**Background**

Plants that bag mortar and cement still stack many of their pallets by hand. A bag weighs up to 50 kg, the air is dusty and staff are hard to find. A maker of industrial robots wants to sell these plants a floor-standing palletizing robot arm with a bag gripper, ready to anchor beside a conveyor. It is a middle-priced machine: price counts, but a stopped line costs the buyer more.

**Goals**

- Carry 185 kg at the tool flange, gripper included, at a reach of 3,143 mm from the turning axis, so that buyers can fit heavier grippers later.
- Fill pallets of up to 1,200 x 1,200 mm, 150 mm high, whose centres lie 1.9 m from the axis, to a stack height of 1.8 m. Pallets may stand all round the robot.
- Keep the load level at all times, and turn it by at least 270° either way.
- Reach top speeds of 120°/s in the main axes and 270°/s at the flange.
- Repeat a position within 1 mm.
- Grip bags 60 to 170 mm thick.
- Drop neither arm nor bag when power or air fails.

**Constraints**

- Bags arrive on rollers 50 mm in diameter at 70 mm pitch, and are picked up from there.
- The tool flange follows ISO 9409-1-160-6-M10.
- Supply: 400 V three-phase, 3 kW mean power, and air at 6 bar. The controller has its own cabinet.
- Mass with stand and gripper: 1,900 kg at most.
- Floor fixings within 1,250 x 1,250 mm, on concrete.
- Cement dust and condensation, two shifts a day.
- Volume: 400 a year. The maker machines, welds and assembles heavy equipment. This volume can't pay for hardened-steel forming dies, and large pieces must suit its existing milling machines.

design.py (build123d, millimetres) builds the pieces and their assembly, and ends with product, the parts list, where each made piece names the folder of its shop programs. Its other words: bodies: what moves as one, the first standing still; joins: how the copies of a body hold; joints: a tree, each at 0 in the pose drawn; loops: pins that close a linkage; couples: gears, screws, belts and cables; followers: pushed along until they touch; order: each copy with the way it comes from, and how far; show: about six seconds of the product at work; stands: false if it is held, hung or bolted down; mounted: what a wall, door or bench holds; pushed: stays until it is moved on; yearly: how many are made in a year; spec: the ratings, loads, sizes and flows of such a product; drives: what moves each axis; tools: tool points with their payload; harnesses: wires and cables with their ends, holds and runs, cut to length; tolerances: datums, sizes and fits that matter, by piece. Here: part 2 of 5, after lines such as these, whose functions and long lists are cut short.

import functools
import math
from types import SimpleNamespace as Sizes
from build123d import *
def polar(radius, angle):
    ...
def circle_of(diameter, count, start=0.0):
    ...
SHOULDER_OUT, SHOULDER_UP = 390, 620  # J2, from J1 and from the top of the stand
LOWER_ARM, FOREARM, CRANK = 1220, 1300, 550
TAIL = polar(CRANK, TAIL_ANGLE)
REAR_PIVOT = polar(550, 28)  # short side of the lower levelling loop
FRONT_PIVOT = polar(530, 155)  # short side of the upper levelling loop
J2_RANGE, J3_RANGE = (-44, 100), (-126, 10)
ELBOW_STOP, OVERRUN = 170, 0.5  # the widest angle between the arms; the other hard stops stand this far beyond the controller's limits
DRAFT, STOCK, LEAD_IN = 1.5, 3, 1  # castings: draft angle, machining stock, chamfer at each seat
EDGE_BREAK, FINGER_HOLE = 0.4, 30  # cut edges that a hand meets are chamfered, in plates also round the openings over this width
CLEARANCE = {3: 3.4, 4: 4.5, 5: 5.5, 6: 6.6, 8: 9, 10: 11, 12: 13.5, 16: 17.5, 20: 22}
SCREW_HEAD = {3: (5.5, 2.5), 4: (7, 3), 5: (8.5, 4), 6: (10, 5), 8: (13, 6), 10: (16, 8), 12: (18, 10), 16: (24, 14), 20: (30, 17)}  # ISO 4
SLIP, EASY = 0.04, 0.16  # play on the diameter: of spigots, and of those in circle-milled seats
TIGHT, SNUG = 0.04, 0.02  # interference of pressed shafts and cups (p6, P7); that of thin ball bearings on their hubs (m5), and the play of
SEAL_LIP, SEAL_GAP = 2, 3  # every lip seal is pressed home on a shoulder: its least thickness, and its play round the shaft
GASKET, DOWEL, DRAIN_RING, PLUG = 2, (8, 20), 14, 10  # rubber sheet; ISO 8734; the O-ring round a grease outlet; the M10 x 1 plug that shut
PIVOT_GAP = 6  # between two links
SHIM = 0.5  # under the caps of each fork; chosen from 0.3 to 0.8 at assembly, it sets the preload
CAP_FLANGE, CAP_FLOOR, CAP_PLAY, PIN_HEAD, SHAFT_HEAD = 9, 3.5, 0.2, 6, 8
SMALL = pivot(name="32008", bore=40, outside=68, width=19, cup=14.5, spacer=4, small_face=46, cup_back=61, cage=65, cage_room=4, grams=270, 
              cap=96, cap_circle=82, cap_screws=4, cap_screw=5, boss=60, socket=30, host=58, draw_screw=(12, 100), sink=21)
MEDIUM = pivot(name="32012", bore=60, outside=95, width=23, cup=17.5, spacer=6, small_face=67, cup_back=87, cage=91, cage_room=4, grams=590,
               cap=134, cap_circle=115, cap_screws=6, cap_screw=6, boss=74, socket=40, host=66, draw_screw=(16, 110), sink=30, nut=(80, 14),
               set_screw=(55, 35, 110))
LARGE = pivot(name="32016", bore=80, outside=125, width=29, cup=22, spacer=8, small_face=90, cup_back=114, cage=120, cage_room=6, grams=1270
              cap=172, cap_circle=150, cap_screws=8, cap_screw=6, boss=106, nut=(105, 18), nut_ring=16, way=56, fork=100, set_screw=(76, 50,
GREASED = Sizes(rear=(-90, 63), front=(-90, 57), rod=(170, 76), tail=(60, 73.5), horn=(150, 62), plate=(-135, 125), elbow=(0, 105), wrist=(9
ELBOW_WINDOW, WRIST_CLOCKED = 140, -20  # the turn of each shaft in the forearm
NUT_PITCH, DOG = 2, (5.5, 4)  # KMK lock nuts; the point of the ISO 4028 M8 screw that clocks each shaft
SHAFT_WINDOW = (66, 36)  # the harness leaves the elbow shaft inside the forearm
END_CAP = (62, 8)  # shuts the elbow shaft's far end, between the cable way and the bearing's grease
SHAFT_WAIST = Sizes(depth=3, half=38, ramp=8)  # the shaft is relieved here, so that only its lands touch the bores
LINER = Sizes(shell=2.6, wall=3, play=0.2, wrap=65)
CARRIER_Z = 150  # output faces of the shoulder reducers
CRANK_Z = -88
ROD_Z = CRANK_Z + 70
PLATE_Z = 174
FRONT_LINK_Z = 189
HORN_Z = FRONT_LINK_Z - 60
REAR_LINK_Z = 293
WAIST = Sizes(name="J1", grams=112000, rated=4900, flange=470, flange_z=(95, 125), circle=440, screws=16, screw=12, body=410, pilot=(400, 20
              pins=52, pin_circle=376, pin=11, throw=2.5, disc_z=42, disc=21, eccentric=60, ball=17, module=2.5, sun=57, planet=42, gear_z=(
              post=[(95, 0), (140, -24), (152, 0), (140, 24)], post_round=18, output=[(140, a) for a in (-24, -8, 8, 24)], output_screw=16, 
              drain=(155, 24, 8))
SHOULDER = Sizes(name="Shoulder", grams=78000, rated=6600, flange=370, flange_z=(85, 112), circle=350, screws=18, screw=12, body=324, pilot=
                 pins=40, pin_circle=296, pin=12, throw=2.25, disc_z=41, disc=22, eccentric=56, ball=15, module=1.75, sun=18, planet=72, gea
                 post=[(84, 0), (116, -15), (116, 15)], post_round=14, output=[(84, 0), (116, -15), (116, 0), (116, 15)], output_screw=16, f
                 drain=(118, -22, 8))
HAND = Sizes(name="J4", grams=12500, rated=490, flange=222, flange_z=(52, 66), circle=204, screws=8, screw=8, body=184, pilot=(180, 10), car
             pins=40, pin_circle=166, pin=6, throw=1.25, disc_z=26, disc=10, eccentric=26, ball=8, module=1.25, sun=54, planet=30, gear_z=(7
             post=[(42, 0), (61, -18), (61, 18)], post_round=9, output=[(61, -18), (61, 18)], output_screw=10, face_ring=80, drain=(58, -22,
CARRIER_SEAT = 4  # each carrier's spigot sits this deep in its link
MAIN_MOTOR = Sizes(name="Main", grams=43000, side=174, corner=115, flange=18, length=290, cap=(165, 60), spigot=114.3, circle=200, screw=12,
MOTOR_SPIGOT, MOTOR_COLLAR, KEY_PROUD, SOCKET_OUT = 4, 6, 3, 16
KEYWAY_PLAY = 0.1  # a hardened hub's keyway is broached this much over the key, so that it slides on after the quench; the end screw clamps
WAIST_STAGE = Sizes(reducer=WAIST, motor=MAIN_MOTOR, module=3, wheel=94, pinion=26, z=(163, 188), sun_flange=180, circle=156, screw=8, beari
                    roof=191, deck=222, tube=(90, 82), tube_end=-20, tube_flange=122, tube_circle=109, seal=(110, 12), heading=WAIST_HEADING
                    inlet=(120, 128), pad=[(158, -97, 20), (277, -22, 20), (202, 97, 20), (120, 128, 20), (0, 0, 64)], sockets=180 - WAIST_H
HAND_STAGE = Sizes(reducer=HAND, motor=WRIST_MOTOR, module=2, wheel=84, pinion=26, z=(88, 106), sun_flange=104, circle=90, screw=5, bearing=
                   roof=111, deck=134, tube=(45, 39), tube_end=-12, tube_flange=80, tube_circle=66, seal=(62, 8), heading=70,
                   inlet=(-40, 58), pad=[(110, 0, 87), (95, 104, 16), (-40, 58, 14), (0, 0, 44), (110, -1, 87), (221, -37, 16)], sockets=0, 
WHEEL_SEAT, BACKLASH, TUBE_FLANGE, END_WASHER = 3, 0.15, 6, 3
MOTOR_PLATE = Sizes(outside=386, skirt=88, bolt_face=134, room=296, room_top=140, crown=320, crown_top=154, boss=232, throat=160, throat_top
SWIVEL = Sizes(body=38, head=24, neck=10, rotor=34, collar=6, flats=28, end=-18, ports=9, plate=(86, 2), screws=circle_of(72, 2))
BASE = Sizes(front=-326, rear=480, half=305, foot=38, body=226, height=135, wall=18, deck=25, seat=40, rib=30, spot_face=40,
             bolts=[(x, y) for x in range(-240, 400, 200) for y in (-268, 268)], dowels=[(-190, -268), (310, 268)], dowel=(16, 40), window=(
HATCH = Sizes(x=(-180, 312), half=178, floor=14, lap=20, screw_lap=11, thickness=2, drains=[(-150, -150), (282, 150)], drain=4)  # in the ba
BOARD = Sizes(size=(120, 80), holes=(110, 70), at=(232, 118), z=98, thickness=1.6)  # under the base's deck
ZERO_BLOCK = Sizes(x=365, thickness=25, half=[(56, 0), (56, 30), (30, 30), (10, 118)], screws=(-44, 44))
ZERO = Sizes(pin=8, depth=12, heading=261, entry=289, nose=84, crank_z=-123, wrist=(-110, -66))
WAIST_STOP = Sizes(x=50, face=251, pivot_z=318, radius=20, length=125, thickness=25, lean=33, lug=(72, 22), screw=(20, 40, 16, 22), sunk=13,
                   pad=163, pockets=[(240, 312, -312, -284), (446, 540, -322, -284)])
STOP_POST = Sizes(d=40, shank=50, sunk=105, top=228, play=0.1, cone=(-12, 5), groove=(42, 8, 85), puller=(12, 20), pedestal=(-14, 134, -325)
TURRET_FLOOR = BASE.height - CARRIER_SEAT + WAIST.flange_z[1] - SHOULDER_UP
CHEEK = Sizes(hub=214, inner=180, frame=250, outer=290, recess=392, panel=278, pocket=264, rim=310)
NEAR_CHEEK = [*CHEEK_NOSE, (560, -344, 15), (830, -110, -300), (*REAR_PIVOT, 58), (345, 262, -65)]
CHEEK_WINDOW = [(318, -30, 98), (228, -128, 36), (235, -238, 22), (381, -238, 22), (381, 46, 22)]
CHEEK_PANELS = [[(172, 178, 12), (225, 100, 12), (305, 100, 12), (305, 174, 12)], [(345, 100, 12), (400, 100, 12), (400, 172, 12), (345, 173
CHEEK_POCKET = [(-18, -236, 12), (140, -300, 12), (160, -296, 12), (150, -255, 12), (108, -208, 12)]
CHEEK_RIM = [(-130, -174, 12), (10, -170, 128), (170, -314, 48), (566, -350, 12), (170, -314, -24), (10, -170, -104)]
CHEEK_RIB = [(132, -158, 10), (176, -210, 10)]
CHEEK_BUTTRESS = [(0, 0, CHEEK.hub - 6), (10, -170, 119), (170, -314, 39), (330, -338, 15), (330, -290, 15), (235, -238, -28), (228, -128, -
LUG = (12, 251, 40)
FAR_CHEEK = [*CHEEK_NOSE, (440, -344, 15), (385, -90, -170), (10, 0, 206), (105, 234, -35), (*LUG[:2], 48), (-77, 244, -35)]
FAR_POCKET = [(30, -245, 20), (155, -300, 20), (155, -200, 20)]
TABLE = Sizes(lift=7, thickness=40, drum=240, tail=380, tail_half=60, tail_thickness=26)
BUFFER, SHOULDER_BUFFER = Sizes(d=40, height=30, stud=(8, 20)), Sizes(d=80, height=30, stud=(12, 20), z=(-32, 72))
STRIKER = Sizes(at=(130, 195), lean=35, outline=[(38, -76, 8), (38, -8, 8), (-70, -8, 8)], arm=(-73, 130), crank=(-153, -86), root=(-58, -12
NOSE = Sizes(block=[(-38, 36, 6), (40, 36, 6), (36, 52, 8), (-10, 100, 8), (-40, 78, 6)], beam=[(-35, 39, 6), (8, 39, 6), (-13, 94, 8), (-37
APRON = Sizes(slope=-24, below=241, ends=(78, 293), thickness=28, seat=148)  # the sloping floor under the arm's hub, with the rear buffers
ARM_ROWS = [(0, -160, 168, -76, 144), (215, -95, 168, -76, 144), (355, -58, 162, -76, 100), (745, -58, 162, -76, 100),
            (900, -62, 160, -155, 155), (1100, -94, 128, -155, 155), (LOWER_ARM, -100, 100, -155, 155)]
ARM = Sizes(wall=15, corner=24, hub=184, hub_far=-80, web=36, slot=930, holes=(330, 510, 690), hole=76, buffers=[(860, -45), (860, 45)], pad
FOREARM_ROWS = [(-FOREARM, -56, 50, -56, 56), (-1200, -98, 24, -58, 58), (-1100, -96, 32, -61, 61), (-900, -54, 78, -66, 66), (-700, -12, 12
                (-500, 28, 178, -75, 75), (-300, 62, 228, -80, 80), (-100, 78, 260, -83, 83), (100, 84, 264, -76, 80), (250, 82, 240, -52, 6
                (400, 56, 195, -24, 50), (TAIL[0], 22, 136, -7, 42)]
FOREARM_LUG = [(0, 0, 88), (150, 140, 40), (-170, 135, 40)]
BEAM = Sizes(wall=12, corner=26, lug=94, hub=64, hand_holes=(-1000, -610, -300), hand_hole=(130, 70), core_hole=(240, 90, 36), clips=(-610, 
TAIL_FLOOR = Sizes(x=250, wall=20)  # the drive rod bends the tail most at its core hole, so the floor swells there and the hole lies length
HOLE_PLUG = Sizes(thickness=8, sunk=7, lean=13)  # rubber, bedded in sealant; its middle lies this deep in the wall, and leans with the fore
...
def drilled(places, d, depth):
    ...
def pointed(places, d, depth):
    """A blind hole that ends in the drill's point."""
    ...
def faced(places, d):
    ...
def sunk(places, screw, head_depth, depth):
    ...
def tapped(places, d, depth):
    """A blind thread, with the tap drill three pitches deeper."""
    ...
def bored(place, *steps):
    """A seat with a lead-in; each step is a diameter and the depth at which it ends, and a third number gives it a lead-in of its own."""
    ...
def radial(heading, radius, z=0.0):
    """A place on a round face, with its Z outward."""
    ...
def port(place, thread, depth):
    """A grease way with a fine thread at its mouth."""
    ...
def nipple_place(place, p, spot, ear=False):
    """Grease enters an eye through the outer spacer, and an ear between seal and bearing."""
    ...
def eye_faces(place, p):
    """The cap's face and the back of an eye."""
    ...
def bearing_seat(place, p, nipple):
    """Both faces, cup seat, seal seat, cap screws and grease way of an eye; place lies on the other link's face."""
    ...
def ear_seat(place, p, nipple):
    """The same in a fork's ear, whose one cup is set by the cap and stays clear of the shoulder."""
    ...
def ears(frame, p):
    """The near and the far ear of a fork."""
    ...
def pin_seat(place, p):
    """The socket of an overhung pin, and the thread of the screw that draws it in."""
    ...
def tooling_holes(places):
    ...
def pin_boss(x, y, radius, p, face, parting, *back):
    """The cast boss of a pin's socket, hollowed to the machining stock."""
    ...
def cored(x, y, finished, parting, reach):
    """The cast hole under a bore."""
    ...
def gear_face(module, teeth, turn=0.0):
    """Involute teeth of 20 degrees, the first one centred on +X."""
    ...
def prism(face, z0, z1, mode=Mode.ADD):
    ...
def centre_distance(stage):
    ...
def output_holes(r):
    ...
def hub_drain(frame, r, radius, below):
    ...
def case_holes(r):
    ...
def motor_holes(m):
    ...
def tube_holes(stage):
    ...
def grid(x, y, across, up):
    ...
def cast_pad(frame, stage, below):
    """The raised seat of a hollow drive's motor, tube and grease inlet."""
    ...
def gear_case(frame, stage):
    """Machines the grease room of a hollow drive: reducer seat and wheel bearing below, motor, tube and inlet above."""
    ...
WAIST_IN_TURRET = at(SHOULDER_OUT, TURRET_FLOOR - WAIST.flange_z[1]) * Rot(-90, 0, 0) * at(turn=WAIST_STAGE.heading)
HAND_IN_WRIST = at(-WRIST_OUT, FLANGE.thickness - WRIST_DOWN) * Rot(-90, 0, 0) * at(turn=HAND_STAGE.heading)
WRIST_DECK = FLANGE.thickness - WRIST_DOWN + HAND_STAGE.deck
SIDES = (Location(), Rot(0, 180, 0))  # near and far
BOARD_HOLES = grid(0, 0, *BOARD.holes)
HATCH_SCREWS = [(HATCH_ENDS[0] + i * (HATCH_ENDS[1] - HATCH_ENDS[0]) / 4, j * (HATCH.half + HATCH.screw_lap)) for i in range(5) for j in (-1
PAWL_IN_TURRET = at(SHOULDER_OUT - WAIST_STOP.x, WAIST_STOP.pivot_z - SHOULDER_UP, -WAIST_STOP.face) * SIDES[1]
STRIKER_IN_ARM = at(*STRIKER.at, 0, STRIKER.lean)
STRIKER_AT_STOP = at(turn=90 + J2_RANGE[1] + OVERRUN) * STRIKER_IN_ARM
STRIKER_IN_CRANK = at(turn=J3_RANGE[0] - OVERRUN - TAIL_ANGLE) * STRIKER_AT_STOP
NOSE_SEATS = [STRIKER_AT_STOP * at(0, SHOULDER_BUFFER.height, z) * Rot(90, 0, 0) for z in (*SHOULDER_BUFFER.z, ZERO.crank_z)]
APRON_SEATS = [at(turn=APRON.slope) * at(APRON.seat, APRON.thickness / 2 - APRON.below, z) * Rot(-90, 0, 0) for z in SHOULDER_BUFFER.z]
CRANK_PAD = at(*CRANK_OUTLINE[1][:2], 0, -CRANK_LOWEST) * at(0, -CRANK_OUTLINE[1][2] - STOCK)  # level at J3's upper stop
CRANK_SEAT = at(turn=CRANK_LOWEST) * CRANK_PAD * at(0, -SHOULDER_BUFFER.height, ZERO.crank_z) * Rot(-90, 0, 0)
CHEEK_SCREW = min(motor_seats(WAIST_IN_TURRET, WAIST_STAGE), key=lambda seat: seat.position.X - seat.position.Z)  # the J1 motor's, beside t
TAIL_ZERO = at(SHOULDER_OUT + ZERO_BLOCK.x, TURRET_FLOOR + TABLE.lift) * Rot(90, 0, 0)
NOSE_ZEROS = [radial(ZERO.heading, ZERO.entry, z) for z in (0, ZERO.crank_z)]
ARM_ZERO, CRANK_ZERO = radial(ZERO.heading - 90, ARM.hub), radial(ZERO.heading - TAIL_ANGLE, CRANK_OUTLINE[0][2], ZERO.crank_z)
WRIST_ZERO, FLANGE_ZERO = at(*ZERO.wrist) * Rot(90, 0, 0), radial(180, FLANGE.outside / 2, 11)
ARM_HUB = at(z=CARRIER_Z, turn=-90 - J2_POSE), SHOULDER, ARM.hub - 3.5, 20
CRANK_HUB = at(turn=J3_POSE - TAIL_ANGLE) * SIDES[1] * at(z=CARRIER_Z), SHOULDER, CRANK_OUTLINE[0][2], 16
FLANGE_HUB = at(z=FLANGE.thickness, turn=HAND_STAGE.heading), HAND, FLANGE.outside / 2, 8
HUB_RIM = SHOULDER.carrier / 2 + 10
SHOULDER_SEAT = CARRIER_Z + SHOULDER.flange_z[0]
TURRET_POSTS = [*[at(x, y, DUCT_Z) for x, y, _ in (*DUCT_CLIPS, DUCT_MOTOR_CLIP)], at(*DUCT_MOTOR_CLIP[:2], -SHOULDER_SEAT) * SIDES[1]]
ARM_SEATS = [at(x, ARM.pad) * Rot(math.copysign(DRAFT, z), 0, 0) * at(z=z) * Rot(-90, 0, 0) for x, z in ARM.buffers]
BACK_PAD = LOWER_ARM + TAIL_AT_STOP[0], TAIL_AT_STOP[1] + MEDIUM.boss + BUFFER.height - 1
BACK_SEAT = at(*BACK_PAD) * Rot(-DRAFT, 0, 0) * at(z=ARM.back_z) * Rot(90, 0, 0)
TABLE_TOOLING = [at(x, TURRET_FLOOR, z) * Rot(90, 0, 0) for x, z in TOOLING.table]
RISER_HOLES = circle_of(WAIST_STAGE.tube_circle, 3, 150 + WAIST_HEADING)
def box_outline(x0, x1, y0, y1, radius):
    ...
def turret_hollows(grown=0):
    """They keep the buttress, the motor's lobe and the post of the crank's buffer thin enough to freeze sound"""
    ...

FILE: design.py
@functools.cache
def cast_turret():
    c, t, seat, stop = CHEEK, TABLE, SHOULDER_SEAT, WAIST_STOP
    floor, deck = WAIST.flange_z[1], WAIST_STAGE.deck
    table, (inside, *upright) = floor + t.lift, turret_hollows()
    with BuildPart() as turret:
        add(slab(NEAR_CHEEK, c.frame, c.outer, edge=8))
        add(slab([(x, y, r + 1) for x, y, r in CHEEK_WINDOW], c.outer + 1, c.frame - 1), mode=Mode.SUBTRACT)
        add([slab(panel, c.outer + 1, c.panel, edge=8) for panel in CHEEK_PANELS], mode=Mode.SUBTRACT)
        add(slab(CHEEK_POCKET, c.outer + 1, c.pocket, edge=8), mode=Mode.SUBTRACT)
        add(slab(CHEEK_BUTTRESS, c.frame, c.inner, edge=8))
        add(inside, mode=Mode.SUBTRACT)
        add([slab(CHEEK_RIM, c.frame, c.rim, edge=6), slab(CHEEK_RIB, c.outer - 2, c.rim - 6, edge=6)])
        pin_boss(*REAR_PIVOT, 52, SMALL, REAR_LINK_Z, c.frame + 10, c.frame - 5)
        add([boss(x, y, 15, c.frame + 10, DUCT_Z + STOCK) for x, y, _ in (*DUCT_CLIPS, DUCT_MOTOR_CLIP)])
        blend(turret, 8)
        add(boss(0, 0, c.recess / 2 + 2.5, c.rim + 1, seat + STOCK), mode=Mode.SUBTRACT)
        # the far cheek
        add(slab(FAR_CHEEK, -c.inner, 5 - seat, edge=8))
        add(slab(FAR_POCKET, -seat, -c.inner - 24, edge=8), mode=Mode.SUBTRACT)
        add(boss(0, 0, c.recess / 2, -c.inner - 10, -seat - STOCK))
        blend(turret, 4)
        add(boss(*DUCT_MOTOR_CLIP[:2], 15, -c.inner - 10, -seat - STOCK))
        add(boss(LUG[0], LUG[1], LUG[2] / 2 + 2, -seat, 1 - c.inner), mode=Mode.SUBTRACT)
        # the table, with the tail that passes over the zero block; its draft is along J1, the way its two cores draw
        plan = WAIST_IN_TURRET * at(turn=-WAIST_STAGE.heading)
        add(plan * slab([(-220, -c.frame, 10), (158, -c.frame, 10), (240, -t.tail_half, 10), (240, t.tail_half, 10), (45, c.inner + 20, 10), (-220, c.inner + 20, 10)], table, table + t.thickness))
        add(plan * slab(box_outline(0, t.tail, 5 - t.tail_half, t.tail_half - 5, 20), table, table + t.tail_thickness))
        prism(at(turn=APRON.slope) * belt([(x, -APRON.below, APRON.thickness / 2) for x in APRON.ends]), -c.inner - 5, c.frame + 5)
        prism(STRIKER_AT_STOP * belt(NOSE.beam), -c.inner - 5, c.frame + 5)
        prism(STRIKER_AT_STOP * belt(NOSE.block), -c.inner, NOSE.near)
        add(plan * boss(0, 0, t.drum, table, deck - STOCK, floor - STOCK))
        add(WAIST_IN_TURRET * slab([(x, y, radius + 6) for x, y, radius in WAIST_STAGE.pad], table, deck - STOCK))
        add(CRANK_SEAT * boss(0, 0, SHOULDER_BUFFER.d / 2 + 4, -100, 0, edge=2))
        blend(turret, 5)
        cast_pad(WAIST_IN_TURRET, WAIST_STAGE, 8)
        add(upright, mode=Mode.SUBTRACT)
        # the drum's far side is squared off, and carries the pawl of the J1 stop between two lugs
        add(slab(box_outline(SHOULDER_OUT - stop.pad, SHOULDER_OUT + stop.pad, TURRET_FLOOR - STOCK - 2, TURRET_FLOOR + deck - floor - 1, 8), -c.inner, STOCK - stop.face, edge=4))
        add([slab(box_outline(*pocket, 8), -stop.face, -WAIST.pilot[0] / 2 - 9, edge=5) for pocket in stop.pockets], mode=Mode.SUBTRACT)
        add(PAWL_IN_TURRET * boss(0, 0, stop.radius, -2 * STOCK, STOCK))
        add([PAWL_IN_TURRET * at(turn=way * stop.lean) * boss(way * (stop.radius + stop.lug[1] - 0.1), -stop.lug[0], stop.lug[1], -2 * STOCK, stop.thickness, edge=3) for way in (1, -1)])
        add(plan * boss(0, 0, WAIST.pilot[0] / 2 - STOCK, floor - 2 * STOCK, WAIST_STAGE.roof - STOCK), mode=Mode.SUBTRACT)
        add(plan * boss(0, 0, WAIST_STAGE.tube[0] / 2 - STOCK, WAIST_STAGE.roof - 2 * STOCK, deck + 2 * STOCK), mode=Mode.SUBTRACT)
        Cylinder(SHOULDER.body / 2 - STOCK, 2 * c.outer, mode=Mode.SUBTRACT)
    return turret.part


def make_turret():
    seat = SHOULDER_SEAT
    with BuildPart() as turret:
        add(cast_turret())
        tooling_holes([*spots(TOOLING.turret), *TABLE_TOOLING])
        for side, d in zip(SIDES, (CHEEK.recess, CHEEK.recess + 8)):
            faced([side * at(z=seat)], d)
            bored(side * at(z=seat), (SHOULDER.body, seat - CHEEK.inner))
            tapped(spots(case_holes(SHOULDER), seat, side), SHOULDER.screw, 24)
        faced([at(*REAR_PIVOT, REAR_LINK_Z)], 110)
        pin_seat(at(*REAR_PIVOT, REAR_LINK_Z), SMALL)
        faced(TURRET_POSTS, 34)
        tapped(TURRET_POSTS, 6, 12)
        gear_case(WAIST_IN_TURRET, WAIST_STAGE)
        drilled([CHEEK_SCREW], MAIN_MOTOR.screw, WAIST_STAGE.deck - WAIST_STAGE.roof)
        tapped([*NOSE_SEATS, CRANK_SEAT], SHOULDER_BUFFER.stud[0], 22)
        drilled(APRON_SEATS, SHOULDER_BUFFER.stud[0], APRON.thickness)
        faced([PAWL_IN_TURRET], 2 * WAIST_STOP.radius + 4)
        drilled([PAWL_IN_TURRET], WAIST_STOP.screw[0], WAIST_STOP.sunk)
        tapped([PAWL_IN_TURRET], WAIST_STOP.screw[2], WAIST_STOP.thread)
        drilled([TAIL_ZERO], ZERO.pin, TABLE.tail_thickness)
        cut_round(NOSE_ZEROS, (ZERO.pin, -2), (ZERO.pin, ZERO.nose))
    return turret.part


ARM_CORE_HOLES = [at(x, 200) * Rot(-90, 0, 0) for x in ARM.holes]


def heel(wall):
    """The corner of the hub that meets the rear buffers"""
    face, reach = APRON.thickness / 2 + SHOULDER_BUFFER.height - APRON.below, SHOULDER_BUFFER.d / 2 - 10
    outline = [(0, 0, 150 - wall), *[(APRON.seat + x, face + 30, 30 - wall) for x in (-reach, reach)]]
    return at(turn=APRON.slope - 90 - J2_RANGE[0] + OVERRUN) * slab(outline, 0, ARM.heel[0] + wall, ARM.heel[1] - wall, edge=5)


@functools.cache
def lower_arm_skin():
    a = ARM
    with BuildPart() as arm:
        add(Solid.make_loft([section(row, a.corner) for row in ARM_ROWS], ruled=True))
        add(boss(0, 0, a.hub, 0, CARRIER_Z - 2, a.hub_far, edge=12))
        blend(arm, 8)
        add(boss(0, 0, HUB_RIM, CARRIER_Z - 10, CARRIER_Z + CARRIER_SEAT + STOCK))
        blend(arm, 5)
        add(heel(0))
        add(STRIKER_IN_ARM * slab(STRIKER.outline, 0, *STRIKER.arm, edge=3))
        add(slab(box_outline(BACK_PAD[0] - 26, BACK_PAD[0] + 26, BACK_PAD[1], BACK_PAD[1] + 20, 5), 0, a.back_z + 26, -8, edge=3))
        add(slab(box_outline(a.buffers[0][0] - 30, a.buffers[0][0] + 30, a.pad - 27, a.pad, 4), 0, 73, -73))
        add(boss(LOWER_ARM, 0, LARGE.boss + 2, 0, LARGE.fork + LARGE.ear + STOCK, -LARGE.fork - LARGE.ear - STOCK))
    return arm.part


@functools.cache
def lower_arm_cores():
    """The hollow, with its core holes in the front, and the fork, with a bulkhead between them"""
    a = ARM
    with BuildPart() as hollow:
        add(Solid.make_loft([section(row, a.corner, a.wall) for row in (*ARM_ROWS[:5], row_at(ARM_ROWS, a.slot - a.wall))], ruled=True))
        add(boss(0, 0, a.hub - 25, CARRIER_Z, CARRIER_Z - a.web, edge=8), mode=Mode.SUBTRACT)
        add(boss(0, 0, a.hub - 18, 0, CARRIER_Z - a.web, a.hub_far + 16, edge=10))
        add(heel(22))
        add(boss(0, 0, 87, 0, a.hub_far - 30))
        with Locations(*ARM_CORE_HOLES):
            Cylinder(a.hole / 2, 100, align=DOWN)
    with BuildPart() as fork:
        add(Solid.make_loft([section(row, a.corner + 6, a.wall + 6) for row in (row_at(ARM_ROWS, a.slot + 12), *ARM_ROWS[5:])], ruled=True))
        add(boss(LOWER_ARM, 0, LARGE.boss + 6, 0, 160, -160), mode=Mode.SUBTRACT)
        with BuildSketch(Plane.XZ):
            with Locations((a.slot + 225, 0)):
                RectangleRounded(450, 2 * (LARGE.fork + PIVOT_GAP - STOCK), 10)
        extrude(amount=210, both=True)
        add(slab(box_outline(a.slot - 5, a.slot + 440, -160, 200, 5), 0, 200, -200), mode=Mode.INTERSECT)
        add(boss(LOWER_ARM, 0, LARGE.seal / 2 - 0.5, 0, 190, -190))
    return hollow.part, fork.part


@functools.cache
def cast_lower_arm():
    with BuildPart() as arm:
        add(lower_arm_skin())
        add(lower_arm_cores(), mode=Mode.SUBTRACT)
    return arm.part


def hub_seat(frame, r, radius, below):
    """Seat, screws and grease outlet of a shoulder reducer's carrier."""
    faced([frame * at(z=CARRIER_SEAT)], 2 * HUB_RIM + 4)
    bored(frame * at(z=CARRIER_SEAT), (r.carrier, CARRIER_SEAT))
    drilled(spots(output_holes(r), 0, frame), r.output_screw, ARM.web)
    hub_drain(frame, r, radius, below)


def make_lower_arm():
    with BuildPart() as arm:
        add(cast_lower_arm())
        hub_seat(*ARM_HUB)
        for ear in ears(at(LOWER_ARM), LARGE):
            ear_seat(ear, LARGE, GREASED.elbow)
        break_rims(arm, [ARM_HUB[0] * at(z=CARRIER_SEAT), *[ear * at(z=LARGE.ear) for ear in ears(at(LOWER_ARM), LARGE)]])
        cut_round([*ARM_SEATS, BACK_SEAT], (BUFFER.stud[0], -1), (BUFFER.stud[0], 2 * ARM.wall + 4))
        pointed([ARM_ZERO], ZERO.pin, ZERO.depth)
        tooling_holes(spots(TOOLING.arm))
    return arm.part


FOREARM_CLIPS = [at(x, sum(row_at(FOREARM_ROWS, x)[1:3]) / 2 - 10) * Rot(-90, 0, 0) for x in BEAM.clips]  # posts inside, each under a hand hole
OUTER_CLIP = at(*CABLE_WAY.post[:2]) * SIDES[1] * at(z=CABLE_WAY.post[2])
FOREARM_DRAIN = at(BEAM.drain[0], FOREARM_ROWS[1][1]) * Rot(90, 0, 0)  # lets out condensed water
HAND_HOLE_PLUGS = [at(x, row_at(FOREARM_ROWS, x)[2] - HOLE_PLUG.sunk) * Rot(-90, 0, 0) for x in BEAM.hand_holes]
CORE_HOLE_PLUG = at(BEAM.core_hole[0], row_at(FOREARM_ROWS, BEAM.core_hole[0])[1] + HOLE_PLUG.sunk) * Rot(90, 0, 0)
FOREARM_SHAFTS = ((0, LARGE), (-FOREARM, MEDIUM))
SET_SCREWS = [at(x) * radial(window + p.set_screw[2], p.bore / 2 - DOG[1] + p.set_screw[1], p.set_screw[0]) for (x, p), window in zip(FOREARM_SHAFTS, (ELBOW_WINDOW, WRIST_CLOCKED))]


def long_hole(length, width):
    return belt([(way * (length - width) / 2, 0, width / 2) for way in (-1, 1)])


def forearm_prints():
    """The core comes out at both shafts, at the hand holes on top, at the cable way, and under the tail."""
    tail, *core_hole = BEAM.core_hole
    oval, slot = long_hole(*BEAM.hand_hole), long_hole(*core_hole)
    return [*[boss(x, 0, p.bore / 2 - STOCK, 0, p.fork + 25, -p.fork - 25) for x, p in FOREARM_SHAFTS], slab(CABLE_WAY.slot, 0, -105),
            *[at(x, row_at(FOREARM_ROWS, x)[2] - 45) * Rot(-90, 0, 0) * Solid.extrude(oval, (0, 0, 95)) for x in BEAM.hand_holes],
            at(tail, row_at(FOREARM_ROWS, tail)[1] - 45) * Rot(-90, 0, 0) * Solid.extrude(slot, (0, 0, 95))]


@functools.cache
def forearm_skin():
    b = BEAM
    tail = ROD_Z + PIVOT_GAP - STOCK, ROD_Z + MEDIUM.top + STOCK
    with BuildPart() as arm:
        add(Solid.make_loft([section(row, b.corner) for row in FOREARM_ROWS]))
        add(OUTER_CLIP * boss(0, 0, 15, -45, 0, edge=2))
        blend(arm, 6)
        add(slab(FOREARM_LUG, 0, b.lug, -b.lug, edge=10))
        add(boss(0, 0, 66, 0, LARGE.fork + STOCK, -LARGE.fork - STOCK))
        add(boss(-FOREARM, 0, b.hub, 0, MEDIUM.fork + STOCK, -MEDIUM.fork - STOCK))
        add(boss(*TAIL, MEDIUM.boss, 0, *tail))
        cored(*TAIL, MEDIUM.throat, 0, tail[1] + 1)
    return arm.part


@functools.cache
def forearm_core():
    """The hollow from the wrist shaft to the tail"""
    b = BEAM
    rows = [(x, y0 + TAIL_FLOOR.wall - b.wall if x == TAIL_FLOOR.x else y0, *rest) for x, y0, *rest in FOREARM_ROWS[:-1]]
    with BuildPart() as core:
        add(Solid.make_loft([section(row, b.corner, b.wall) for row in rows]))
        split(bisect_by=Plane.YZ.offset(70 - FOREARM))
        add(slab([(0, 0, 68), (130, 135, 24), (-150, 130, 24)], 0, 52, -52, edge=10))
        add(slab([(-FOREARM, 0, 44), (100 - FOREARM, -36, 36)], 0, 38, -38, edge=8))
        add(slab([(380, 130, 40), (438, 112, 36)], 10, 32, -6, edge=4))
        add(forearm_prints())
        with Locations(*FOREARM_CLIPS):
            Cone(15, 10, 100, align=DOWN, mode=Mode.SUBTRACT)
    return core.part


@functools.cache
def cast_forearm():
    with BuildPart() as arm:
        add(forearm_skin())
        add(forearm_core(), mode=Mode.SUBTRACT)
    return arm.part


def make_forearm():
    with BuildPart() as arm:
        add(cast_forearm())
        tooling_holes(spots(TOOLING.forearm))
        for x, p in FOREARM_SHAFTS:
            for side in SIDES:
                faced([at(x) * side * at(z=p.fork)], 140)
                bored(at(x) * side * at(z=p.fork), (p.bore, p.fork))
                break_rims(arm, [at(x) * side * at(z=p.fork)])
        for place, (_, p) in zip(SET_SCREWS, FOREARM_SHAFTS):
            cut_round([place], (8, -4), (8, p.set_screw[1]))
        bearing_seat(at(*TAIL, ROD_Z), MEDIUM, GREASED.tail)
        break_rims(arm, [at(*TAIL, ROD_Z + MEDIUM.top)])
        tapped([*FOREARM_CLIPS, OUTER_CLIP], 6, 12)
        drilled([FOREARM_DRAIN], BEAM.drain[1], 3 * BEAM.wall)
    return arm.part


@functools.cache
def cast_crank():
    back = -CARRIER_Z - CARRIER_SEAT
    with BuildPart() as crank:
        add(slab(CRANK_OUTLINE, back + 20, CRANK_Z - 8, back + 4, edge=6))
        add(slab(CRANK_POCKET, CRANK_Z, ARM.web - CARRIER_Z - 4, edge=8), mode=Mode.SUBTRACT)
        add(boss(0, 0, HUB_RIM, back + 20, back - STOCK))
        pin_boss(CRANK, 0, 56, MEDIUM, CRANK_Z, back + 20, CRANK_Z - MEDIUM.host)
        blend(crank, 3, Select.ALL)
        for place, outline in ((STRIKER_IN_CRANK, [*STRIKER.outline, STRIKER.root]), (CRANK_PAD, box_outline(-46, 46, 0, 26, 6))):
            add(place * slab(outline, back + 20, *STRIKER.crank, edge=3))
    return crank.part


def make_crank():
    with BuildPart() as crank:
        add(cast_crank())
        tooling_holes(spots(TOOLING.crank))
        hub_seat(*CRANK_HUB)
        pointed([CRANK_ZERO], ZERO.pin, ZERO.depth)
        faced([at(CRANK, 0, CRANK_Z)], 120)
        pin_seat(at(CRANK, 0, CRANK_Z), MEDIUM)
        break_rims(crank, [CRANK_HUB[0] * at(z=CARRIER_SEAT), at(CRANK, 0, CRANK_Z)])
    return crank.part


def eye(x, y, p, face, parting):
    """The cast boss of a bearing eye that stands on another link's face."""
    add(boss(x, y, p.boss - 3, parting, face + p.top + STOCK, face + PIVOT_GAP - STOCK))
    cored(x, y, p.throat, parting, p.top)


ROD_PARTING = CRANK_Z + (PIVOT_GAP + MEDIUM.top) / 2
REAR_PARTING = REAR_LINK_Z + (PIVOT_GAP + SMALL.top) / 2
REAR_LINK_EYES = [at(x, 0, REAR_LINK_Z) for x in (0, LOWER_ARM)]
FRONT_PARTING = HORN_Z + (PIVOT_GAP + SMALL.top) / 2


@functools.cache
def cast_drive_rod():
    z = ROD_PARTING
    with BuildPart() as rod:
        add(slab(ROD_OUTLINE, z, z + ROD.half, z - ROD.half, edge=3))
        add([slab(pocket, z + way * (ROD.half + 1), z + way * ROD.web / 2, edge=7) for pocket in ROD_POCKETS for way in (1, -1)], mode=Mode.SUBTRACT)
        pin_boss(LOWER_ARM, 0, 55, MEDIUM, ROD_Z, z, ROD_Z - MEDIUM.host)
        eye(0, 0, MEDIUM, CRANK_Z, z)
        blend(rod, 4, Select.ALL)
    return rod.part


def make_drive_rod():
    with BuildPart() as rod:
        add(cast_drive_rod())
        tooling_holes(spots(TOOLING.rod))
        bearing_seat(at(z=CRANK_Z), MEDIUM, GREASED.rod)
        faced([at(LOWER_ARM, 0, ROD_Z)], 120)
        pin_seat(at(LOWER_ARM, 0, ROD_Z), MEDIUM)
        break_rims(rod, [*eye_faces(at(z=CRANK_Z), MEDIUM), at(LOWER_ARM, 0, ROD_Z)])
    return rod.part


def link_outline(length, depth, first, second):
    """A slender bar that swells into an eye at each end."""
    sweep, neck = 300, 165
    flank = depth / 2 + sweep
    return [(0, 0, first), (neck, -flank, -sweep), (length - neck, -flank, -sweep), (length, 0, second), (length - neck, flank, -sweep), (neck, flank, -sweep)]


@functools.cache
def cast_rear_link():
    z, k = REAR_PARTING, REAR_LINK
    with BuildPart() as link:
        add(slab(link_outline(LOWER_ARM, k.depth, SMALL.boss + 3, SMALL.boss + 3), z, z + k.half, z - k.half, edge=4))
        add(slab([(100, 0, 18), (LOWER_ARM - 100, 0, 18)], z - k.half - 1, z, edge=7), mode=Mode.SUBTRACT)  # channel in the back
        fillet(lands(link.part, at(z=z - k.half) * FLIP)[0].inner_wires()[0].edges(), 3)
        add([boss(x, LINK_CLIP_Y, 11, z + k.half - 2, REAR_LINK_Z + SMALL.top + STOCK) for x in k.clips])
        for x in (0, LOWER_ARM):
            eye(x, 0, SMALL, REAR_LINK_Z, z)
        blend(link, 5, Select.ALL)
    return link.part


def make_rear_link():
    pads = [at(x, LINK_CLIP_Y, REAR_LINK_Z + SMALL.top) for x in REAR_LINK.clips]
    with BuildPart() as link:
        add(cast_rear_link())
        tooling_holes(spots(TOOLING.rear))
        for place in REAR_LINK_EYES:
            bearing_seat(place, SMALL, GREASED.rear)
        faced(pads, 26)
        break_rims(link, pads + [face for place in REAR_LINK_EYES for face in eye_faces(place, SMALL)])
        tapped(pads, 6, 12)
    return link.part


@functools.cache
def cast_front_link():
    z, k = FRONT_PARTING, FRONT_LINK
    with BuildPart() as link:
        add(slab(link_outline(FOREARM, k.depth, 40, 50), z, z + k.half, z - k.half, edge=12))
        pin_boss(0, 0, 44, SMALL, FRONT_LINK_Z, z, FRONT_LINK_Z - SMALL.host)
        eye(FOREARM, 0, SMALL, HORN_Z, z)
        blend(link, 5, Select.ALL)
    return link.part

def make_front_link():
    with BuildPart() as link:
        add(cast_front_link())
        tooling_holes(spots(TOOLING.front))
        faced([at(z=FRONT_LINK_Z)], 100)
        pin_seat(at(z=FRONT_LINK_Z), SMALL)
        bearing_seat(at(FOREARM, 0, HORN_Z), SMALL, GREASED.front)
        break_rims(link, [at(z=FRONT_LINK_Z), *eye_faces(at(FOREARM, 0, HORN_Z), SMALL)])
    return link.part


NIPPLE_WELL = [nipple_place(at(0, 0, PLATE_Z, PLATE_CLIP_ANGLE), LARGE, GREASED.plate) * at(z=15)], 18, 12.5


@functools.cache
def cast_elbow_plate():
    p = PLATE
    with BuildPart() as plate:
        add(slab(ELBOW_PLATE, p.parting, p.near, p.far, edge=4))
        add([slab(pocket, p.far - 1, p.near - p.panel - p.web, edge=8) for pocket in PLATE_POCKETS], mode=Mode.SUBTRACT)  # pockets in the back
        add(slab(PLATE_POCKETS[0], p.near + 1, p.near - p.panel, edge=4), mode=Mode.SUBTRACT)
        pin_boss(*REAR_PIVOT, 48, SMALL, REAR_LINK_Z, p.parting + 1)
        add(boss(*REAR_PIVOT, 28, p.far - 1, REAR_LINK_Z - SMALL.host, edge=8), mode=Mode.SUBTRACT)
        add(slab([(v.X, v.Y, 17) for v in PLATE_CLIPS], p.near - 2, PLATE_CLIP_Z + STOCK))
        eye(0, 0, LARGE, PLATE_Z, p.parting)
        eye(*FRONT_PIVOT, SMALL, FRONT_LINK_Z, p.parting)
        blend(plate, 5, Select.ALL)
        add(boss(0, 0, LARGE.outside / 2 - STOCK, PLATE_Z + LARGE.top + STOCK + 1, PLATE_Z + LARGE.shoulder + STOCK, edge=5), mode=Mode.SUBTRACT)
    return plate.part


def make_elbow_plate():
    pads = [at(v.X, v.Y, PLATE_CLIP_Z) for v in PLATE_CLIPS]
    with BuildPart() as plate:
        add(cast_elbow_plate())
        tooling_holes(spots(TOOLING.plate))
        bearing_seat(at(0, 0, PLATE_Z, PLATE_CLIP_ANGLE), LARGE, GREASED.plate)
        pointed(*NIPPLE_WELL)
        bearing_seat(at(*FRONT_PIVOT, FRONT_LINK_Z), SMALL, GREASED.horn)
        faced([at(*REAR_PIVOT, REAR_LINK_Z)], 104)
        pin_seat(at(*REAR_PIVOT, REAR_LINK_Z), SMALL)
        faced(pads, 60)
        break_edges(plate, pads[:1])
        break_rims(plate, [*eye_faces(at(z=PLATE_Z), LARGE), at(*FRONT_PIVOT, FRONT_LINK_Z + SMALL.top), at(*REAR_PIVOT, REAR_LINK_Z)])
        tapped(pads, 6, 12)
    return plate.part


@functools.cache
def cast_wrist_housing():
    w, floor = WRIST, HAND.flange_z[1]
    ear, top = MEDIUM.fork + PIVOT_GAP - STOCK, MEDIUM.fork + MEDIUM.ear + STOCK
    with BuildPart() as wrist:
        add(slab(WRIST_WALL, ear, w.wall, edge=6))
        add([slab(opening, w.wall + 1, ear - 1) for opening in WRIST_WINDOWS], mode=Mode.SUBTRACT)
        add([slab(rib, w.wall - 2, top, edge=4) for rib in (*[[(x, -58, 7), (x, 12, 7)] for x in w.ribs], *WRIST_RIMS)])
        blend(wrist, 5)
        pin_boss(*FRONT_PIVOT, 39, SMALL, HORN_Z, ear)
        add(slab(WRIST_EAR, -ear, -w.wall, edge=6))
        add([boss(0, 0, MEDIUM.boss, way * ear, way * top) for way in (1, -1)])
        blend(wrist, 8)
        add(slab(WRIST_LEDGE, ear, top + 1, edge=4))
        # the drum of the J4 drive, and on the far side the motor's lobe and the clip's tab
        widest, motor = HAND_STAGE.deck - w.pad, centre_distance(HAND_STAGE)
        add(HAND_IN_WRIST * boss(0, 0, w.drum, widest, HAND_STAGE.deck - STOCK, floor - STOCK))
        add(HAND_IN_WRIST * boss(motor, 0, w.lobe, widest, floor + 1))
        cast_pad(HAND_IN_WRIST, HAND_STAGE, w.pad)
        bridge = box_outline(-200, -84, ZERO.wrist[1], WRIST_DECK - 6, 8)
        prism(belt(bridge), -ear, ear + 10)
        add(slab(bridge, -ear, -ear - 10))
        add(HAND_IN_WRIST * boss(0, 0, HAND.pilot[0] / 2 - STOCK, floor - STOCK, HAND_STAGE.roof - STOCK), mode=Mode.SUBTRACT)
        add(HAND_IN_WRIST * boss(motor, 0, 29, HAND_STAGE.deck + 2 * STOCK, widest), mode=Mode.SUBTRACT)
        for way in (1, -1):
            add(boss(0, 0, MEDIUM.throat / 2 - STOCK, way * ear, way * top), mode=Mode.SUBTRACT)
    return wrist.part


def make_wrist_housing():
    with BuildPart() as wrist:
        add(cast_wrist_housing())
        # the inner edges of wall and far ear lie on the mould's joints, and are broken when the flash is ground off
        wall, far = (ShapeList(lands(wrist.part, ear * at(z=PIVOT_GAP - STOCK) * FLIP)).edges() for ear in ears(Location(), MEDIUM))
        chamfer([edge for edge in wall if (edge @ 0.5).Y > 0] + [edge for edge in far if (edge @ 0.5).X > 0], EDGE_BREAK)
        tooling_holes(spots(TOOLING.wrist))
        for ear in ears(Location(), MEDIUM):
            ear_seat(ear, MEDIUM, GREASED.wrist)
        drilled([WRIST_ZERO], ZERO.pin, ZERO.depth)
        faced([at(*FRONT_PIVOT, HORN_Z)], 90)
        pin_seat(at(*FRONT_PIVOT, HORN_Z), SMALL)
        gear_case(HAND_IN_WRIST, HAND_STAGE)
        break_edges(wrist, [HAND_IN_WRIST * at(z=HAND_STAGE.deck)])
        break_rims(wrist, [*[ear * at(z=MEDIUM.ear) for ear in ears(Location(), MEDIUM)], at(*FRONT_PIVOT, HORN_Z), HAND_IN_WRIST * at(z=HAND.flange_z[1]) * FLIP])
        tapped(spots([WRIST_CLIP, TOOL_CLIP], HAND_STAGE.deck, HAND_IN_WRIST), 6, 12)
    return wrist.part


def link_reliefs():
    """Cast flats on the motor's boss; at J2's front stop the rear link lies along one of them."""
    m = MOTOR_PLATE
    (aside, heading), outline = m.flats, box_outline(0, 60, -90, 90, 5)
    add([at(turn=heading + side) * at(aside) * slab(outline, m.deck + 2 * STOCK, m.crown_top + STOCK) for side in (0, 180)], mode=Mode.SUBTRACT)


def make_motor_plate():
    m, seat = MOTOR_PLATE, SHOULDER.flange_z[1]
    with BuildPart() as plate:
        turned((SHOULDER.flange, m.skirt, LEAD_IN), (m.outside, m.skirt, 1), (m.outside, m.bolt_face, 2), (m.crown, m.bolt_face), (m.crown, m.crown_top, 8),
               (m.boss, m.crown_top), (m.boss, m.deck, 2), (MAIN_MOTOR.spigot, m.deck, LEAD_IN), (MAIN_MOTOR.spigot, m.throat_top), (m.throat, m.throat_top),
               (m.throat, m.room_top, 10), (m.room, m.room_top), (m.room, seat, 1), (SHOULDER.flange, seat))
        link_reliefs()
        drilled(spots(case_holes(SHOULDER), m.bolt_face), CLEARANCE[SHOULDER.screw], m.bolt_face - seat)
        tapped(spots(motor_holes(MAIN_MOTOR), m.deck), MAIN_MOTOR.screw, MAIN_MOTOR.screw + 8)
        port(at(m.inlet, 0, m.deck), 6, m.deck - m.room_top)
    return plate.part


def pin_counterbore(p):
    return SCREW_HEAD[p.draw_screw[0]][0] + 2


def make_pivot_pin(p):
    top, hole, room = p.end + PIN_HEAD, CLEARANCE[p.draw_screw[0]], pin_counterbore(p)
    with BuildPart() as pin:
        turned((hole, 2 - p.socket), (p.bore - SNUG, 2 - p.socket, LEAD_IN), (p.bore - SNUG, p.end), (p.ring, p.end), (p.ring, top, 1),
               (room, top, 0.5), (room, top - p.sink), (hole, top - p.sink))
    return pin.part


def make_seal_ring(p, length=None, outside=None, foot=None):
    """Its upper edge is a ramp for the seal's lip."""
    length, outside = length or p.cone, outside or p.ring
    lower = [(foot[0], 0, 0.5), (*foot, 0.5), (outside, foot[1])] if foot else [(outside, 0, 0.5)]
    with BuildPart() as ring:
        turned((p.bore + 0.1, 0, 0.5), *lower, (outside, length - 2), (outside - 1, length), (p.bore + 0.1, length, 0.5))
    return ring.part


def make_elbow_sleeve():
    return make_seal_ring(LARGE, PLATE_Z + LARGE.cone - LARGE.fork - LARGE.middle)


def turned_cap(p, bore, crown, *inside):
    """Its spigot bears on the cup: on the thin end in an eye, on the broad back in a fork."""
    dome = [(p.outside + 5, CAP_FLANGE), (p.outside + 5, crown, 1)] * (crown > CAP_FLANGE)
    with BuildPart() as cap:
        turned((bore, -p.spigot), (p.outside - CAP_PLAY, -p.spigot, 0.3), (p.outside - CAP_PLAY, 0), (p.cap, 0), (p.cap, CAP_FLANGE, 2), *dome, *inside)
        drilled(spots(p.cap_holes, CAP_FLANGE), CLEARANCE[p.cap_screw], CAP_FLANGE)
    return cap.part


def make_pivot_cap(p, bore, crown=CAP_FLANGE):
    return turned_cap(p, bore, crown, (0, crown), (0, crown - CAP_FLOOR), (bore, crown - CAP_FLOOR))


def make_wrist_cap():
    p = MEDIUM  # domed over the lock nut
    return make_pivot_cap(p, p.cup_back, p.nut_ring + p.nut[1] + 4 + CAP_FLOOR - p.spigot)


def make_cover_ring(p, bore, room):
    """Its seal goes in from the spigot's side, and stands room away from the cup."""
    mouth, floor = room - p.spigot, seal_floor(p, room)
    crown, step = max(floor + SEAL_LIP, CAP_FLANGE), [(bore, mouth)] * (bore > p.seal + 2 * LEAD_IN)
    return turned_cap(p, bore, crown, (p.throat, crown, 0.5), (p.throat, floor), (p.seal, floor), (p.seal, mouth + LEAD_IN), (p.seal + 2 * LEAD_IN, mouth), *step)


def seal_floor(p, room):
    return room - p.spigot + LEAD_IN + p.seal_width


def make_cap_shim(p):
    with BuildPart() as shim:
        turned((p.outside + 1, 0), (p.cap, 0), (p.cap, SHIM), (p.outside + 1, SHIM))
        drilled(spots(p.cap_holes, SHIM), p.cap_screw + 1, SHIM)
    return shim.part


ELBOW_NUT_Z, WRIST_NUT_Z = PLATE_Z + LARGE.end + LARGE.nut_ring, MEDIUM.fork + MEDIUM.middle + MEDIUM.nut_ring
WINDOW_PLANE = Plane((0, 0, 0), x_dir=(0, 0, 1), z_dir=(1, 0, 0))


def shaft_thread(p, nut_z):
    return nut_z + 1, nut_z + p.nut[1] + 2


def dog_hole(p):
    return radial(p.set_screw[2], p.bore / 2, p.set_screw[0])


def hollow_shaft(p, nut_z, end_cap=None):
    """It slides in by hand (g6); head and lock nut clamp cones, rings and forearm into one."""
    under, (start, end), w, land = -p.fork - p.middle, shaft_thread(p, nut_z), SHAFT_WAIST, p.bore - SNUG
    step, back = [(p.ring, under - p.cage_room), (p.small_face, under - p.cage_room)] * (p.ring > p.small_face), under - SHAFT_HEAD
    mouth = [(p.way, back + end_cap[1] + LEAD_IN), (end_cap[0], back + end_cap[1] + LEAD_IN), (end_cap[0], back, LEAD_IN)] if end_cap else [(p.way, back, 3)]
    with BuildPart() as shaft:
        turned(*mouth, (p.ring, back, 1), *step, (p.small_face, under), (land, under), (land, -w.half - w.ramp), (p.bore - 2 * w.depth, -w.half),
               (p.bore - 2 * w.depth, w.half), (land, w.half + w.ramp), (land, start - 4, LEAD_IN), (p.bore - 3, start - 4),
               (p.bore - 3, start), (p.bore, start), (p.bore, end, 1.5), (p.way, end, 3))
        pointed([dog_hole(p)], DOG[0] + 1, DOG[1] + 1)
    return shaft.part


def make_elbow_shaft():
    with BuildPart() as shaft:
        add(hollow_shaft(LARGE, ELBOW_NUT_Z, END_CAP))
        with BuildSketch(WINDOW_PLANE):
            SlotOverall(*SHAFT_WINDOW)
        extrude(amount=LARGE.bore, mode=Mode.SUBTRACT)
    return shaft.part


def make_wrist_shaft():
    return hollow_shaft(MEDIUM, WRIST_NUT_Z)


def make_window_liner(p):
    """A saddle, bonded into the shaft's waist, that gives the window a rounded lip"""
    k, (length, width) = LINER, SHAFT_WINDOW
    waist = p.bore / 2 - SHAFT_WAIST.depth + 0.05
    with BuildPart() as liner:
        with BuildSketch(WINDOW_PLANE):
            SlotOverall(length - 2 * k.play, width - 2 * k.play)
        extrude(amount=p.bore)
        Cylinder(waist + k.shell / 2, length, mode=Mode.INTERSECT)
        Cylinder(p.way / 2 - 1, length, rotation=(0, 0, 180), mode=Mode.SUBTRACT)
        with BuildSketch(Plane.XY.rotated((0, 0, 180))):
            Circle(waist + k.shell)
            Circle(waist, mode=Mode.SUBTRACT)
        extrude(amount=SHAFT_WAIST.half - 1, both=True)
        split(bisect_by=Plane.YZ.offset(polar(waist, k.wrap)[0]))
        with BuildSketch(WINDOW_PLANE):
            SlotOverall(length - 2 * k.wall, width - 2 * k.wall)
        extrude(amount=p.bore, mode=Mode.SUBTRACT)
        fillet([edge for edge in liner.edges(Select.LAST) if abs((edge % 0.5).X) < 0.99], 1.2)
    return liner.part


def make_cable_tube(stage):
    outside, inside = stage.tube
    top = stage.deck + TUBE_FLANGE
    with BuildPart() as tube:
        turned((inside, stage.tube_end, 1), (outside - 2.5, stage.tube_end), (outside - EASY, stage.tube_end + 4), (outside - EASY, stage.deck), (stage.tube_flange, stage.deck),
               (stage.tube_flange, top, 1), (inside, top, 3))
        drilled(spots(tube_holes(stage), top), CLEARANCE[5], TUBE_FLANGE)
    return tube.part


def wheel_holes(stage):
    return circle_of(stage.circle, 6)


def make_centre_wheel(stage):
    (low, high), (_, hub, _, width), bore = stage.z, stage.bearing, stage.reducer.bore
    with BuildPart() as wheel:
        prism(gear_face(stage.module, stage.wheel), low, high)
        turned((0, high), (hub + 8, high), (hub + 8, high + 2), (hub + SNUG, high + 2), (hub + SNUG, high + 2 + width - 1, 0.5), (0, high + 2 + width - 1))
        bored(at(z=low) * FLIP, (stage.sun_flange, WHEEL_SEAT), (bore, high + 2 + width - low))
        sunk(spots(wheel_holes(stage), high), stage.screw, stage.screw + 1, high - low)
    return wheel.part


def keyed_bore(m, z0, z1, play=0):
    """Takes the motor's shaft and its DIN 6885 key, which lies on +X."""
    cut_round([at(z=z1)], (m.shaft + 1, 0), (m.shaft, 0.5), (m.shaft, z1 - z0))
    with Locations((0, 0, z0)):
        Box(m.shaft / 2 + KEY_PROUD + 0.3, m.key + play, z1 - z0, align=(Align.MIN, Align.CENTER, Align.MIN), mode=Mode.SUBTRACT)


def pinion_teeth(stage):
    return stage.z[0] - 1, stage.z[1] + 1


def make_pinion(stage):
    (low, high), top = pinion_teeth(stage), stage.deck - MOTOR_COLLAR
    with BuildPart() as pinion:
        prism(gear_face(stage.module, stage.pinion), low, high)
        turned((0, high), (stage.motor.shaft + 19, high), (stage.motor.shaft + 19, top, 1), (0, top))
        keyed_bore(stage.motor, low, top, KEYWAY_PLAY)
    return pinion.part


FLANGE_HOLES = circle_of(FLANGE.circle, FLANGE.screws, 30)


def make_tool_flange():
    f = FLANGE  # the face is ISO 9409-1-160-6-M10
    top, (seal, width), throat = f.thickness + CARRIER_SEAT, HAND_STAGE.seal, HAND_STAGE.tube[0] + SEAL_GAP
    with BuildPart() as flange:
        turned((f.pilot, 0, 0.5), (f.outside, 0, 1), (f.outside, top, 2), (HAND.carrier, top, LEAD_IN), (HAND.carrier, f.thickness),
               (seal, f.thickness, LEAD_IN), (seal, f.thickness - width - 2), (throat, f.thickness - width - 2), (throat, f.pilot_depth), (f.pilot, f.pilot_depth))
        drilled(spots(FLANGE_HOLES, flip=True), f.screw, top)
        drilled([at(f.circle / 2) * FLIP], f.pin, top)
        sunk(spots(output_holes(HAND), 0, at(turn=HAND_STAGE.heading), flip=True), HAND.output_screw, 11, f.thickness)
        tapped(spots(SWIVEL.screws, f.pilot_depth, flip=True), 4, 7)
        hub_drain(*FLANGE_HUB)
        pointed([FLANGE_ZERO], ZERO.pin, ZERO.depth)
    return flange.part


def make_stop_post():
    p, (floor, width, below) = STOP_POST, STOP_POST.groove
    shank, top = p.shank - p.play, p.top - p.pedestal_top
    with BuildPart() as post:  # a dog screw in its groove keeps it in; once bent, it is drawn out by the thread in its top
        turned((0, -p.sunk), (shank, -p.sunk, 2), (shank, -below - width / 2), (floor, -below - width / 2), (floor, width / 2 - below), (shank, width / 2 - below),
               *zip((shank, p.d), p.cone), (p.d, top, 2), (0, top))
        tapped([at(z=top)], *p.puller)
    return post.part


def make_cable_riser():
    (outside, bore), (foot, top), (d, pitch, depth) = RISER.pipe, RISER.ends, RISER.thread
    with BuildPart() as pipe:  # its thread takes a gland to EN 60423
        turned((bore, foot, 3), (outside, foot), (outside, top), (d, top), (d, top - depth), (d - pitch, top - depth), (d - pitch, top - depth - 3 * pitch), (bore, top - depth - 3 * pitch))
    return pipe.part


# ================================================================ sheet metal
def pan_edges(pan):
    """The ends of each fold; two folds that meet stop short of their corner."""
    count, edges = len(pan.outline), []
    for k in pan.folds:
        a, b = Vector(pan.outline[k]), Vector(pan.outline[(k + 1) % count])
        relief = (b - a).normalized() * pan.thickness / 2
        edges.append((a + relief * ((k - 1) % count in pan.folds), b - relief * ((k + 1) % count in pan.folds)))
    return edges


def pan_lips(pan):
    return at(z=-pan.depth) * FLIP


def free_edges(pan, z):
    """The ends of each side that isn't folded."""
    corners = [Vector(x, y, z) for x, y in pan.outline]
    return [(a, b) for k, (a, b) in enumerate(zip(corners, corners[1:] + corners[:1])) if k not in pan.folds]


def pan_flange(pan, length):
    t = pan.thickness
    with BuildPart() as flange:
        with BuildSketch():
            with BuildLine():
                RadiusArc((0, t), (2 * t, -t), 2 * t)
                Polyline((2 * t, -t), (2 * t, -pan.depth), (t, -pan.depth), (t, -t))
                RadiusArc((t, -t), (0, 0), -t)
                Line((0, 0), (0, t))
            make_face()
        extrude(amount=length, dir=(0, 0, 1))
        chamfer(flange.edges().filter_by(lambda edge: edge.center().X > t / 2 and edge.length > 1.5 * t), EDGE_BREAK)
    return flange.part


def make_pan(pan):
    """A sheet on z = 0 whose edges fold down, with an inside radius of one thickness. Cut edges that no machine reaches are broken by hand."""
    t = pan.thickness
    with BuildPart() as sheet:
        with BuildSketch():
            Polygon(*pan.outline, align=None)
            for x, y, d in pan.holes:
                with Locations((x, y)):
                    Circle(d / 2, mode=Mode.SUBTRACT)
        extrude(amount=t)
        for a, b in free_edges(pan, 0) + free_edges(pan, t):
            break_along(a, b)
        for a, b in pan_edges(pan):
            add(Plane(b, x_dir=(b - a).cross(Vector(0, 0, 1)), z_dir=a - b) * pan_flange(pan, (b - a).length))
    return sheet.part


def make_cable_bracket():
    b = CABLE_BRACKET
    with BuildPart() as bracket:
        with BuildSketch() as outline:
            Polygon(*b.outline, align=None)
            fillet(outline.vertices().sort_by(Axis.X)[2:], 8)
        extrude(amount=b.thickness)
        drilled(spots(b.clips, b.thickness), 6, b.thickness)
    return bracket.part


def riser_ring(thickness, aside, bore):
    with BuildPart() as ring:
        Cylinder(WAIST_STAGE.tube_flange / 2, thickness, align=UP)
        drilled([at(aside, 0, thickness)], bore, thickness)
        drilled(spots(RISER_HOLES, thickness), CLEARANCE[5], thickness)
    return ring.part


def make_riser_flange():
    return riser_ring(RISER.flange, RISER.aside, RISER.pipe[0] + 0.2)


def make_riser_gasket():
    return riser_ring(GASKET, 0, WAIST_STAGE.tube[0])


def make_stop_pawl():
    s = WAIST_STOP
    with BuildPart() as pawl:
        prism(belt([(0, 0, s.radius), (0, -s.length, s.radius)]), 0, s.thickness)
        drilled([at(z=s.thickness)], s.screw[0], s.thickness)
    return pawl.part


def make_swivel_driver():
    s = SWIVEL
    with BuildPart() as plate:  # its hole is loose on the rotor's flats, so that it puts no side load on the union
        with BuildSketch() as hole:
            Circle(s.rotor / 2 + 0.5)
            Rectangle(s.flats + 0.4, 2 * s.rotor, mode=Mode.INTERSECT)
        prism(Face(Wire.make_circle(s.plate[0] / 2), [hole.wire()]), 0, s.plate[1])
        drilled(spots(s.screws, s.plate[1]), CLEARANCE[4], s.plate[1])
    return plate.part


def flat_plate(outline, thickness, screws, opening=None):
    """A cover or its gasket, with holes for M6."""
    with BuildPart() as plate:
        prism(belt(outline), 0, thickness)
        if opening:
            prism(belt(opening), 0, thickness, Mode.SUBTRACT)
        drilled(spots(screws, thickness), CLEARANCE[6], thickness)
    return plate.part


def hatch_outline(lap, radius):
    return box_outline(HATCH.x[0] - lap, HATCH.x[1] + lap, -HATCH.half - lap, HATCH.half + lap, radius)


def make_base_cover():
    with BuildPart() as cover:
        add(flat_plate(hatch_outline(HATCH.lap, 12), HATCH.thickness, HATCH_SCREWS))
        drilled(spots(HATCH.drains, HATCH.thickness), HATCH.drain, HATCH.thickness)  # for condensed water
    return cover.part


def make_cover_gasket():
    return flat_plate(hatch_outline(HATCH.lap, 12), GASKET, HATCH_SCREWS, hatch_outline(2, 24))


def make_forearm_plug(length, width, lean=0):
    """Cut from rubber sheet, aslant where the wall slopes, so that it fills its cast hole."""
    with BuildPart() as plug:
        prism(long_hole(length, width), -length / 2, length / 2)
        Box(2 * length, 2 * width, HOLE_PLUG.thickness, rotation=(0, -lean, 0), mode=Mode.INTERSECT)
    return plug.part


def make_panel_gasket():
    outer, inner = (box_outline(-width / 2, width / 2, -height / 2, height / 2, 4) for width, height in (PANEL.size, BASE.window))
    return flat_plate(outer, GASKET, PANEL.screws, inner)


SOCKET_SCREWS = [(grid(*PANEL.power[:2], *PANEL.power_screws), 4), (grid(*PANEL.signal[:2], *PANEL.signal_screws), 3), (grid(*PANEL.battery[:2], *PANEL.battery_screws), 4)]


def make_connector_panel():
    p = PANEL
    with BuildPart() as panel:  # faces away
        with BuildSketch():
            RectangleRounded(*p.size, 4)
            for x, y, width, height in (p.power, p.battery):
                with Locations((x, y)):
                    RectangleRounded(width, height, 2, mode=Mode.SUBTRACT)
            for x, y, d in (p.signal, p.air, *[(x, y, CLEARANCE[6]) for x, y in p.screws]):
                with Locations((x, y)):
                    Circle(d / 2, mode=Mode.SUBTRACT)
        extrude(amount=p.thickness)
        break_edges(panel, both_faces(p.thickness), openings=True)
        for points, d in SOCKET_SCREWS:
            drilled(spots(points, p.thickness), d, p.thickness)
    return panel.part


def make_junction_board():
    with BuildPart() as board:
        with BuildSketch():
            Rectangle(*BOARD.size)
            with Locations(*BOARD_HOLES):
                Circle(1.6, mode=Mode.SUBTRACT)
        extrude(amount=BOARD.thickness)
    return board.part


ZERO_BLOCK_PINS = [at(0, y, ZERO_BLOCK.thickness / 2) * Rot(tilt, 0, 0) for y, tilt in ((0, 90), (ZERO_BLOCK.half[-1][1], -90))]


def make_zero_block():
    z = ZERO_BLOCK
    with BuildPart() as block:  # a dowel in its foot stands in line with the gauge pin's hole in its tip
        with BuildSketch():
            with BuildLine():
                Polyline(*z.half, *[(-x, y) for x, y in z.half[::-1]], close=True)
            make_face()
        extrude(amount=z.thickness)
        drilled([at(x, z.half[1][1], z.thickness / 2) * Rot(-90, 0, 0) for x in z.screws], CLEARANCE[8], z.half[1][1])
        pointed(ZERO_BLOCK_PINS, ZERO.pin, ZERO.depth)
    return block.part


# ================================================================ stand
STAND_SEAT = STAND.top - STAND.skim[1]  # the top is milled to this under the base
TOP_SCREWS = [(x, side * LEG_AT) for x in SEAT_BAR.screws for side in (-1, 1)]
FRAME_TOP = STAND.height - STAND_SEAT - SEAT_BAR.shim[1] - SEAT_BAR.thickness
LEG_LENGTH, RAIL_LENGTH = FRAME_TOP - STAND.foot_plate, 2 * LEG_AT - STAND.tube
TUBE_CORNER, VENT = 9, 6
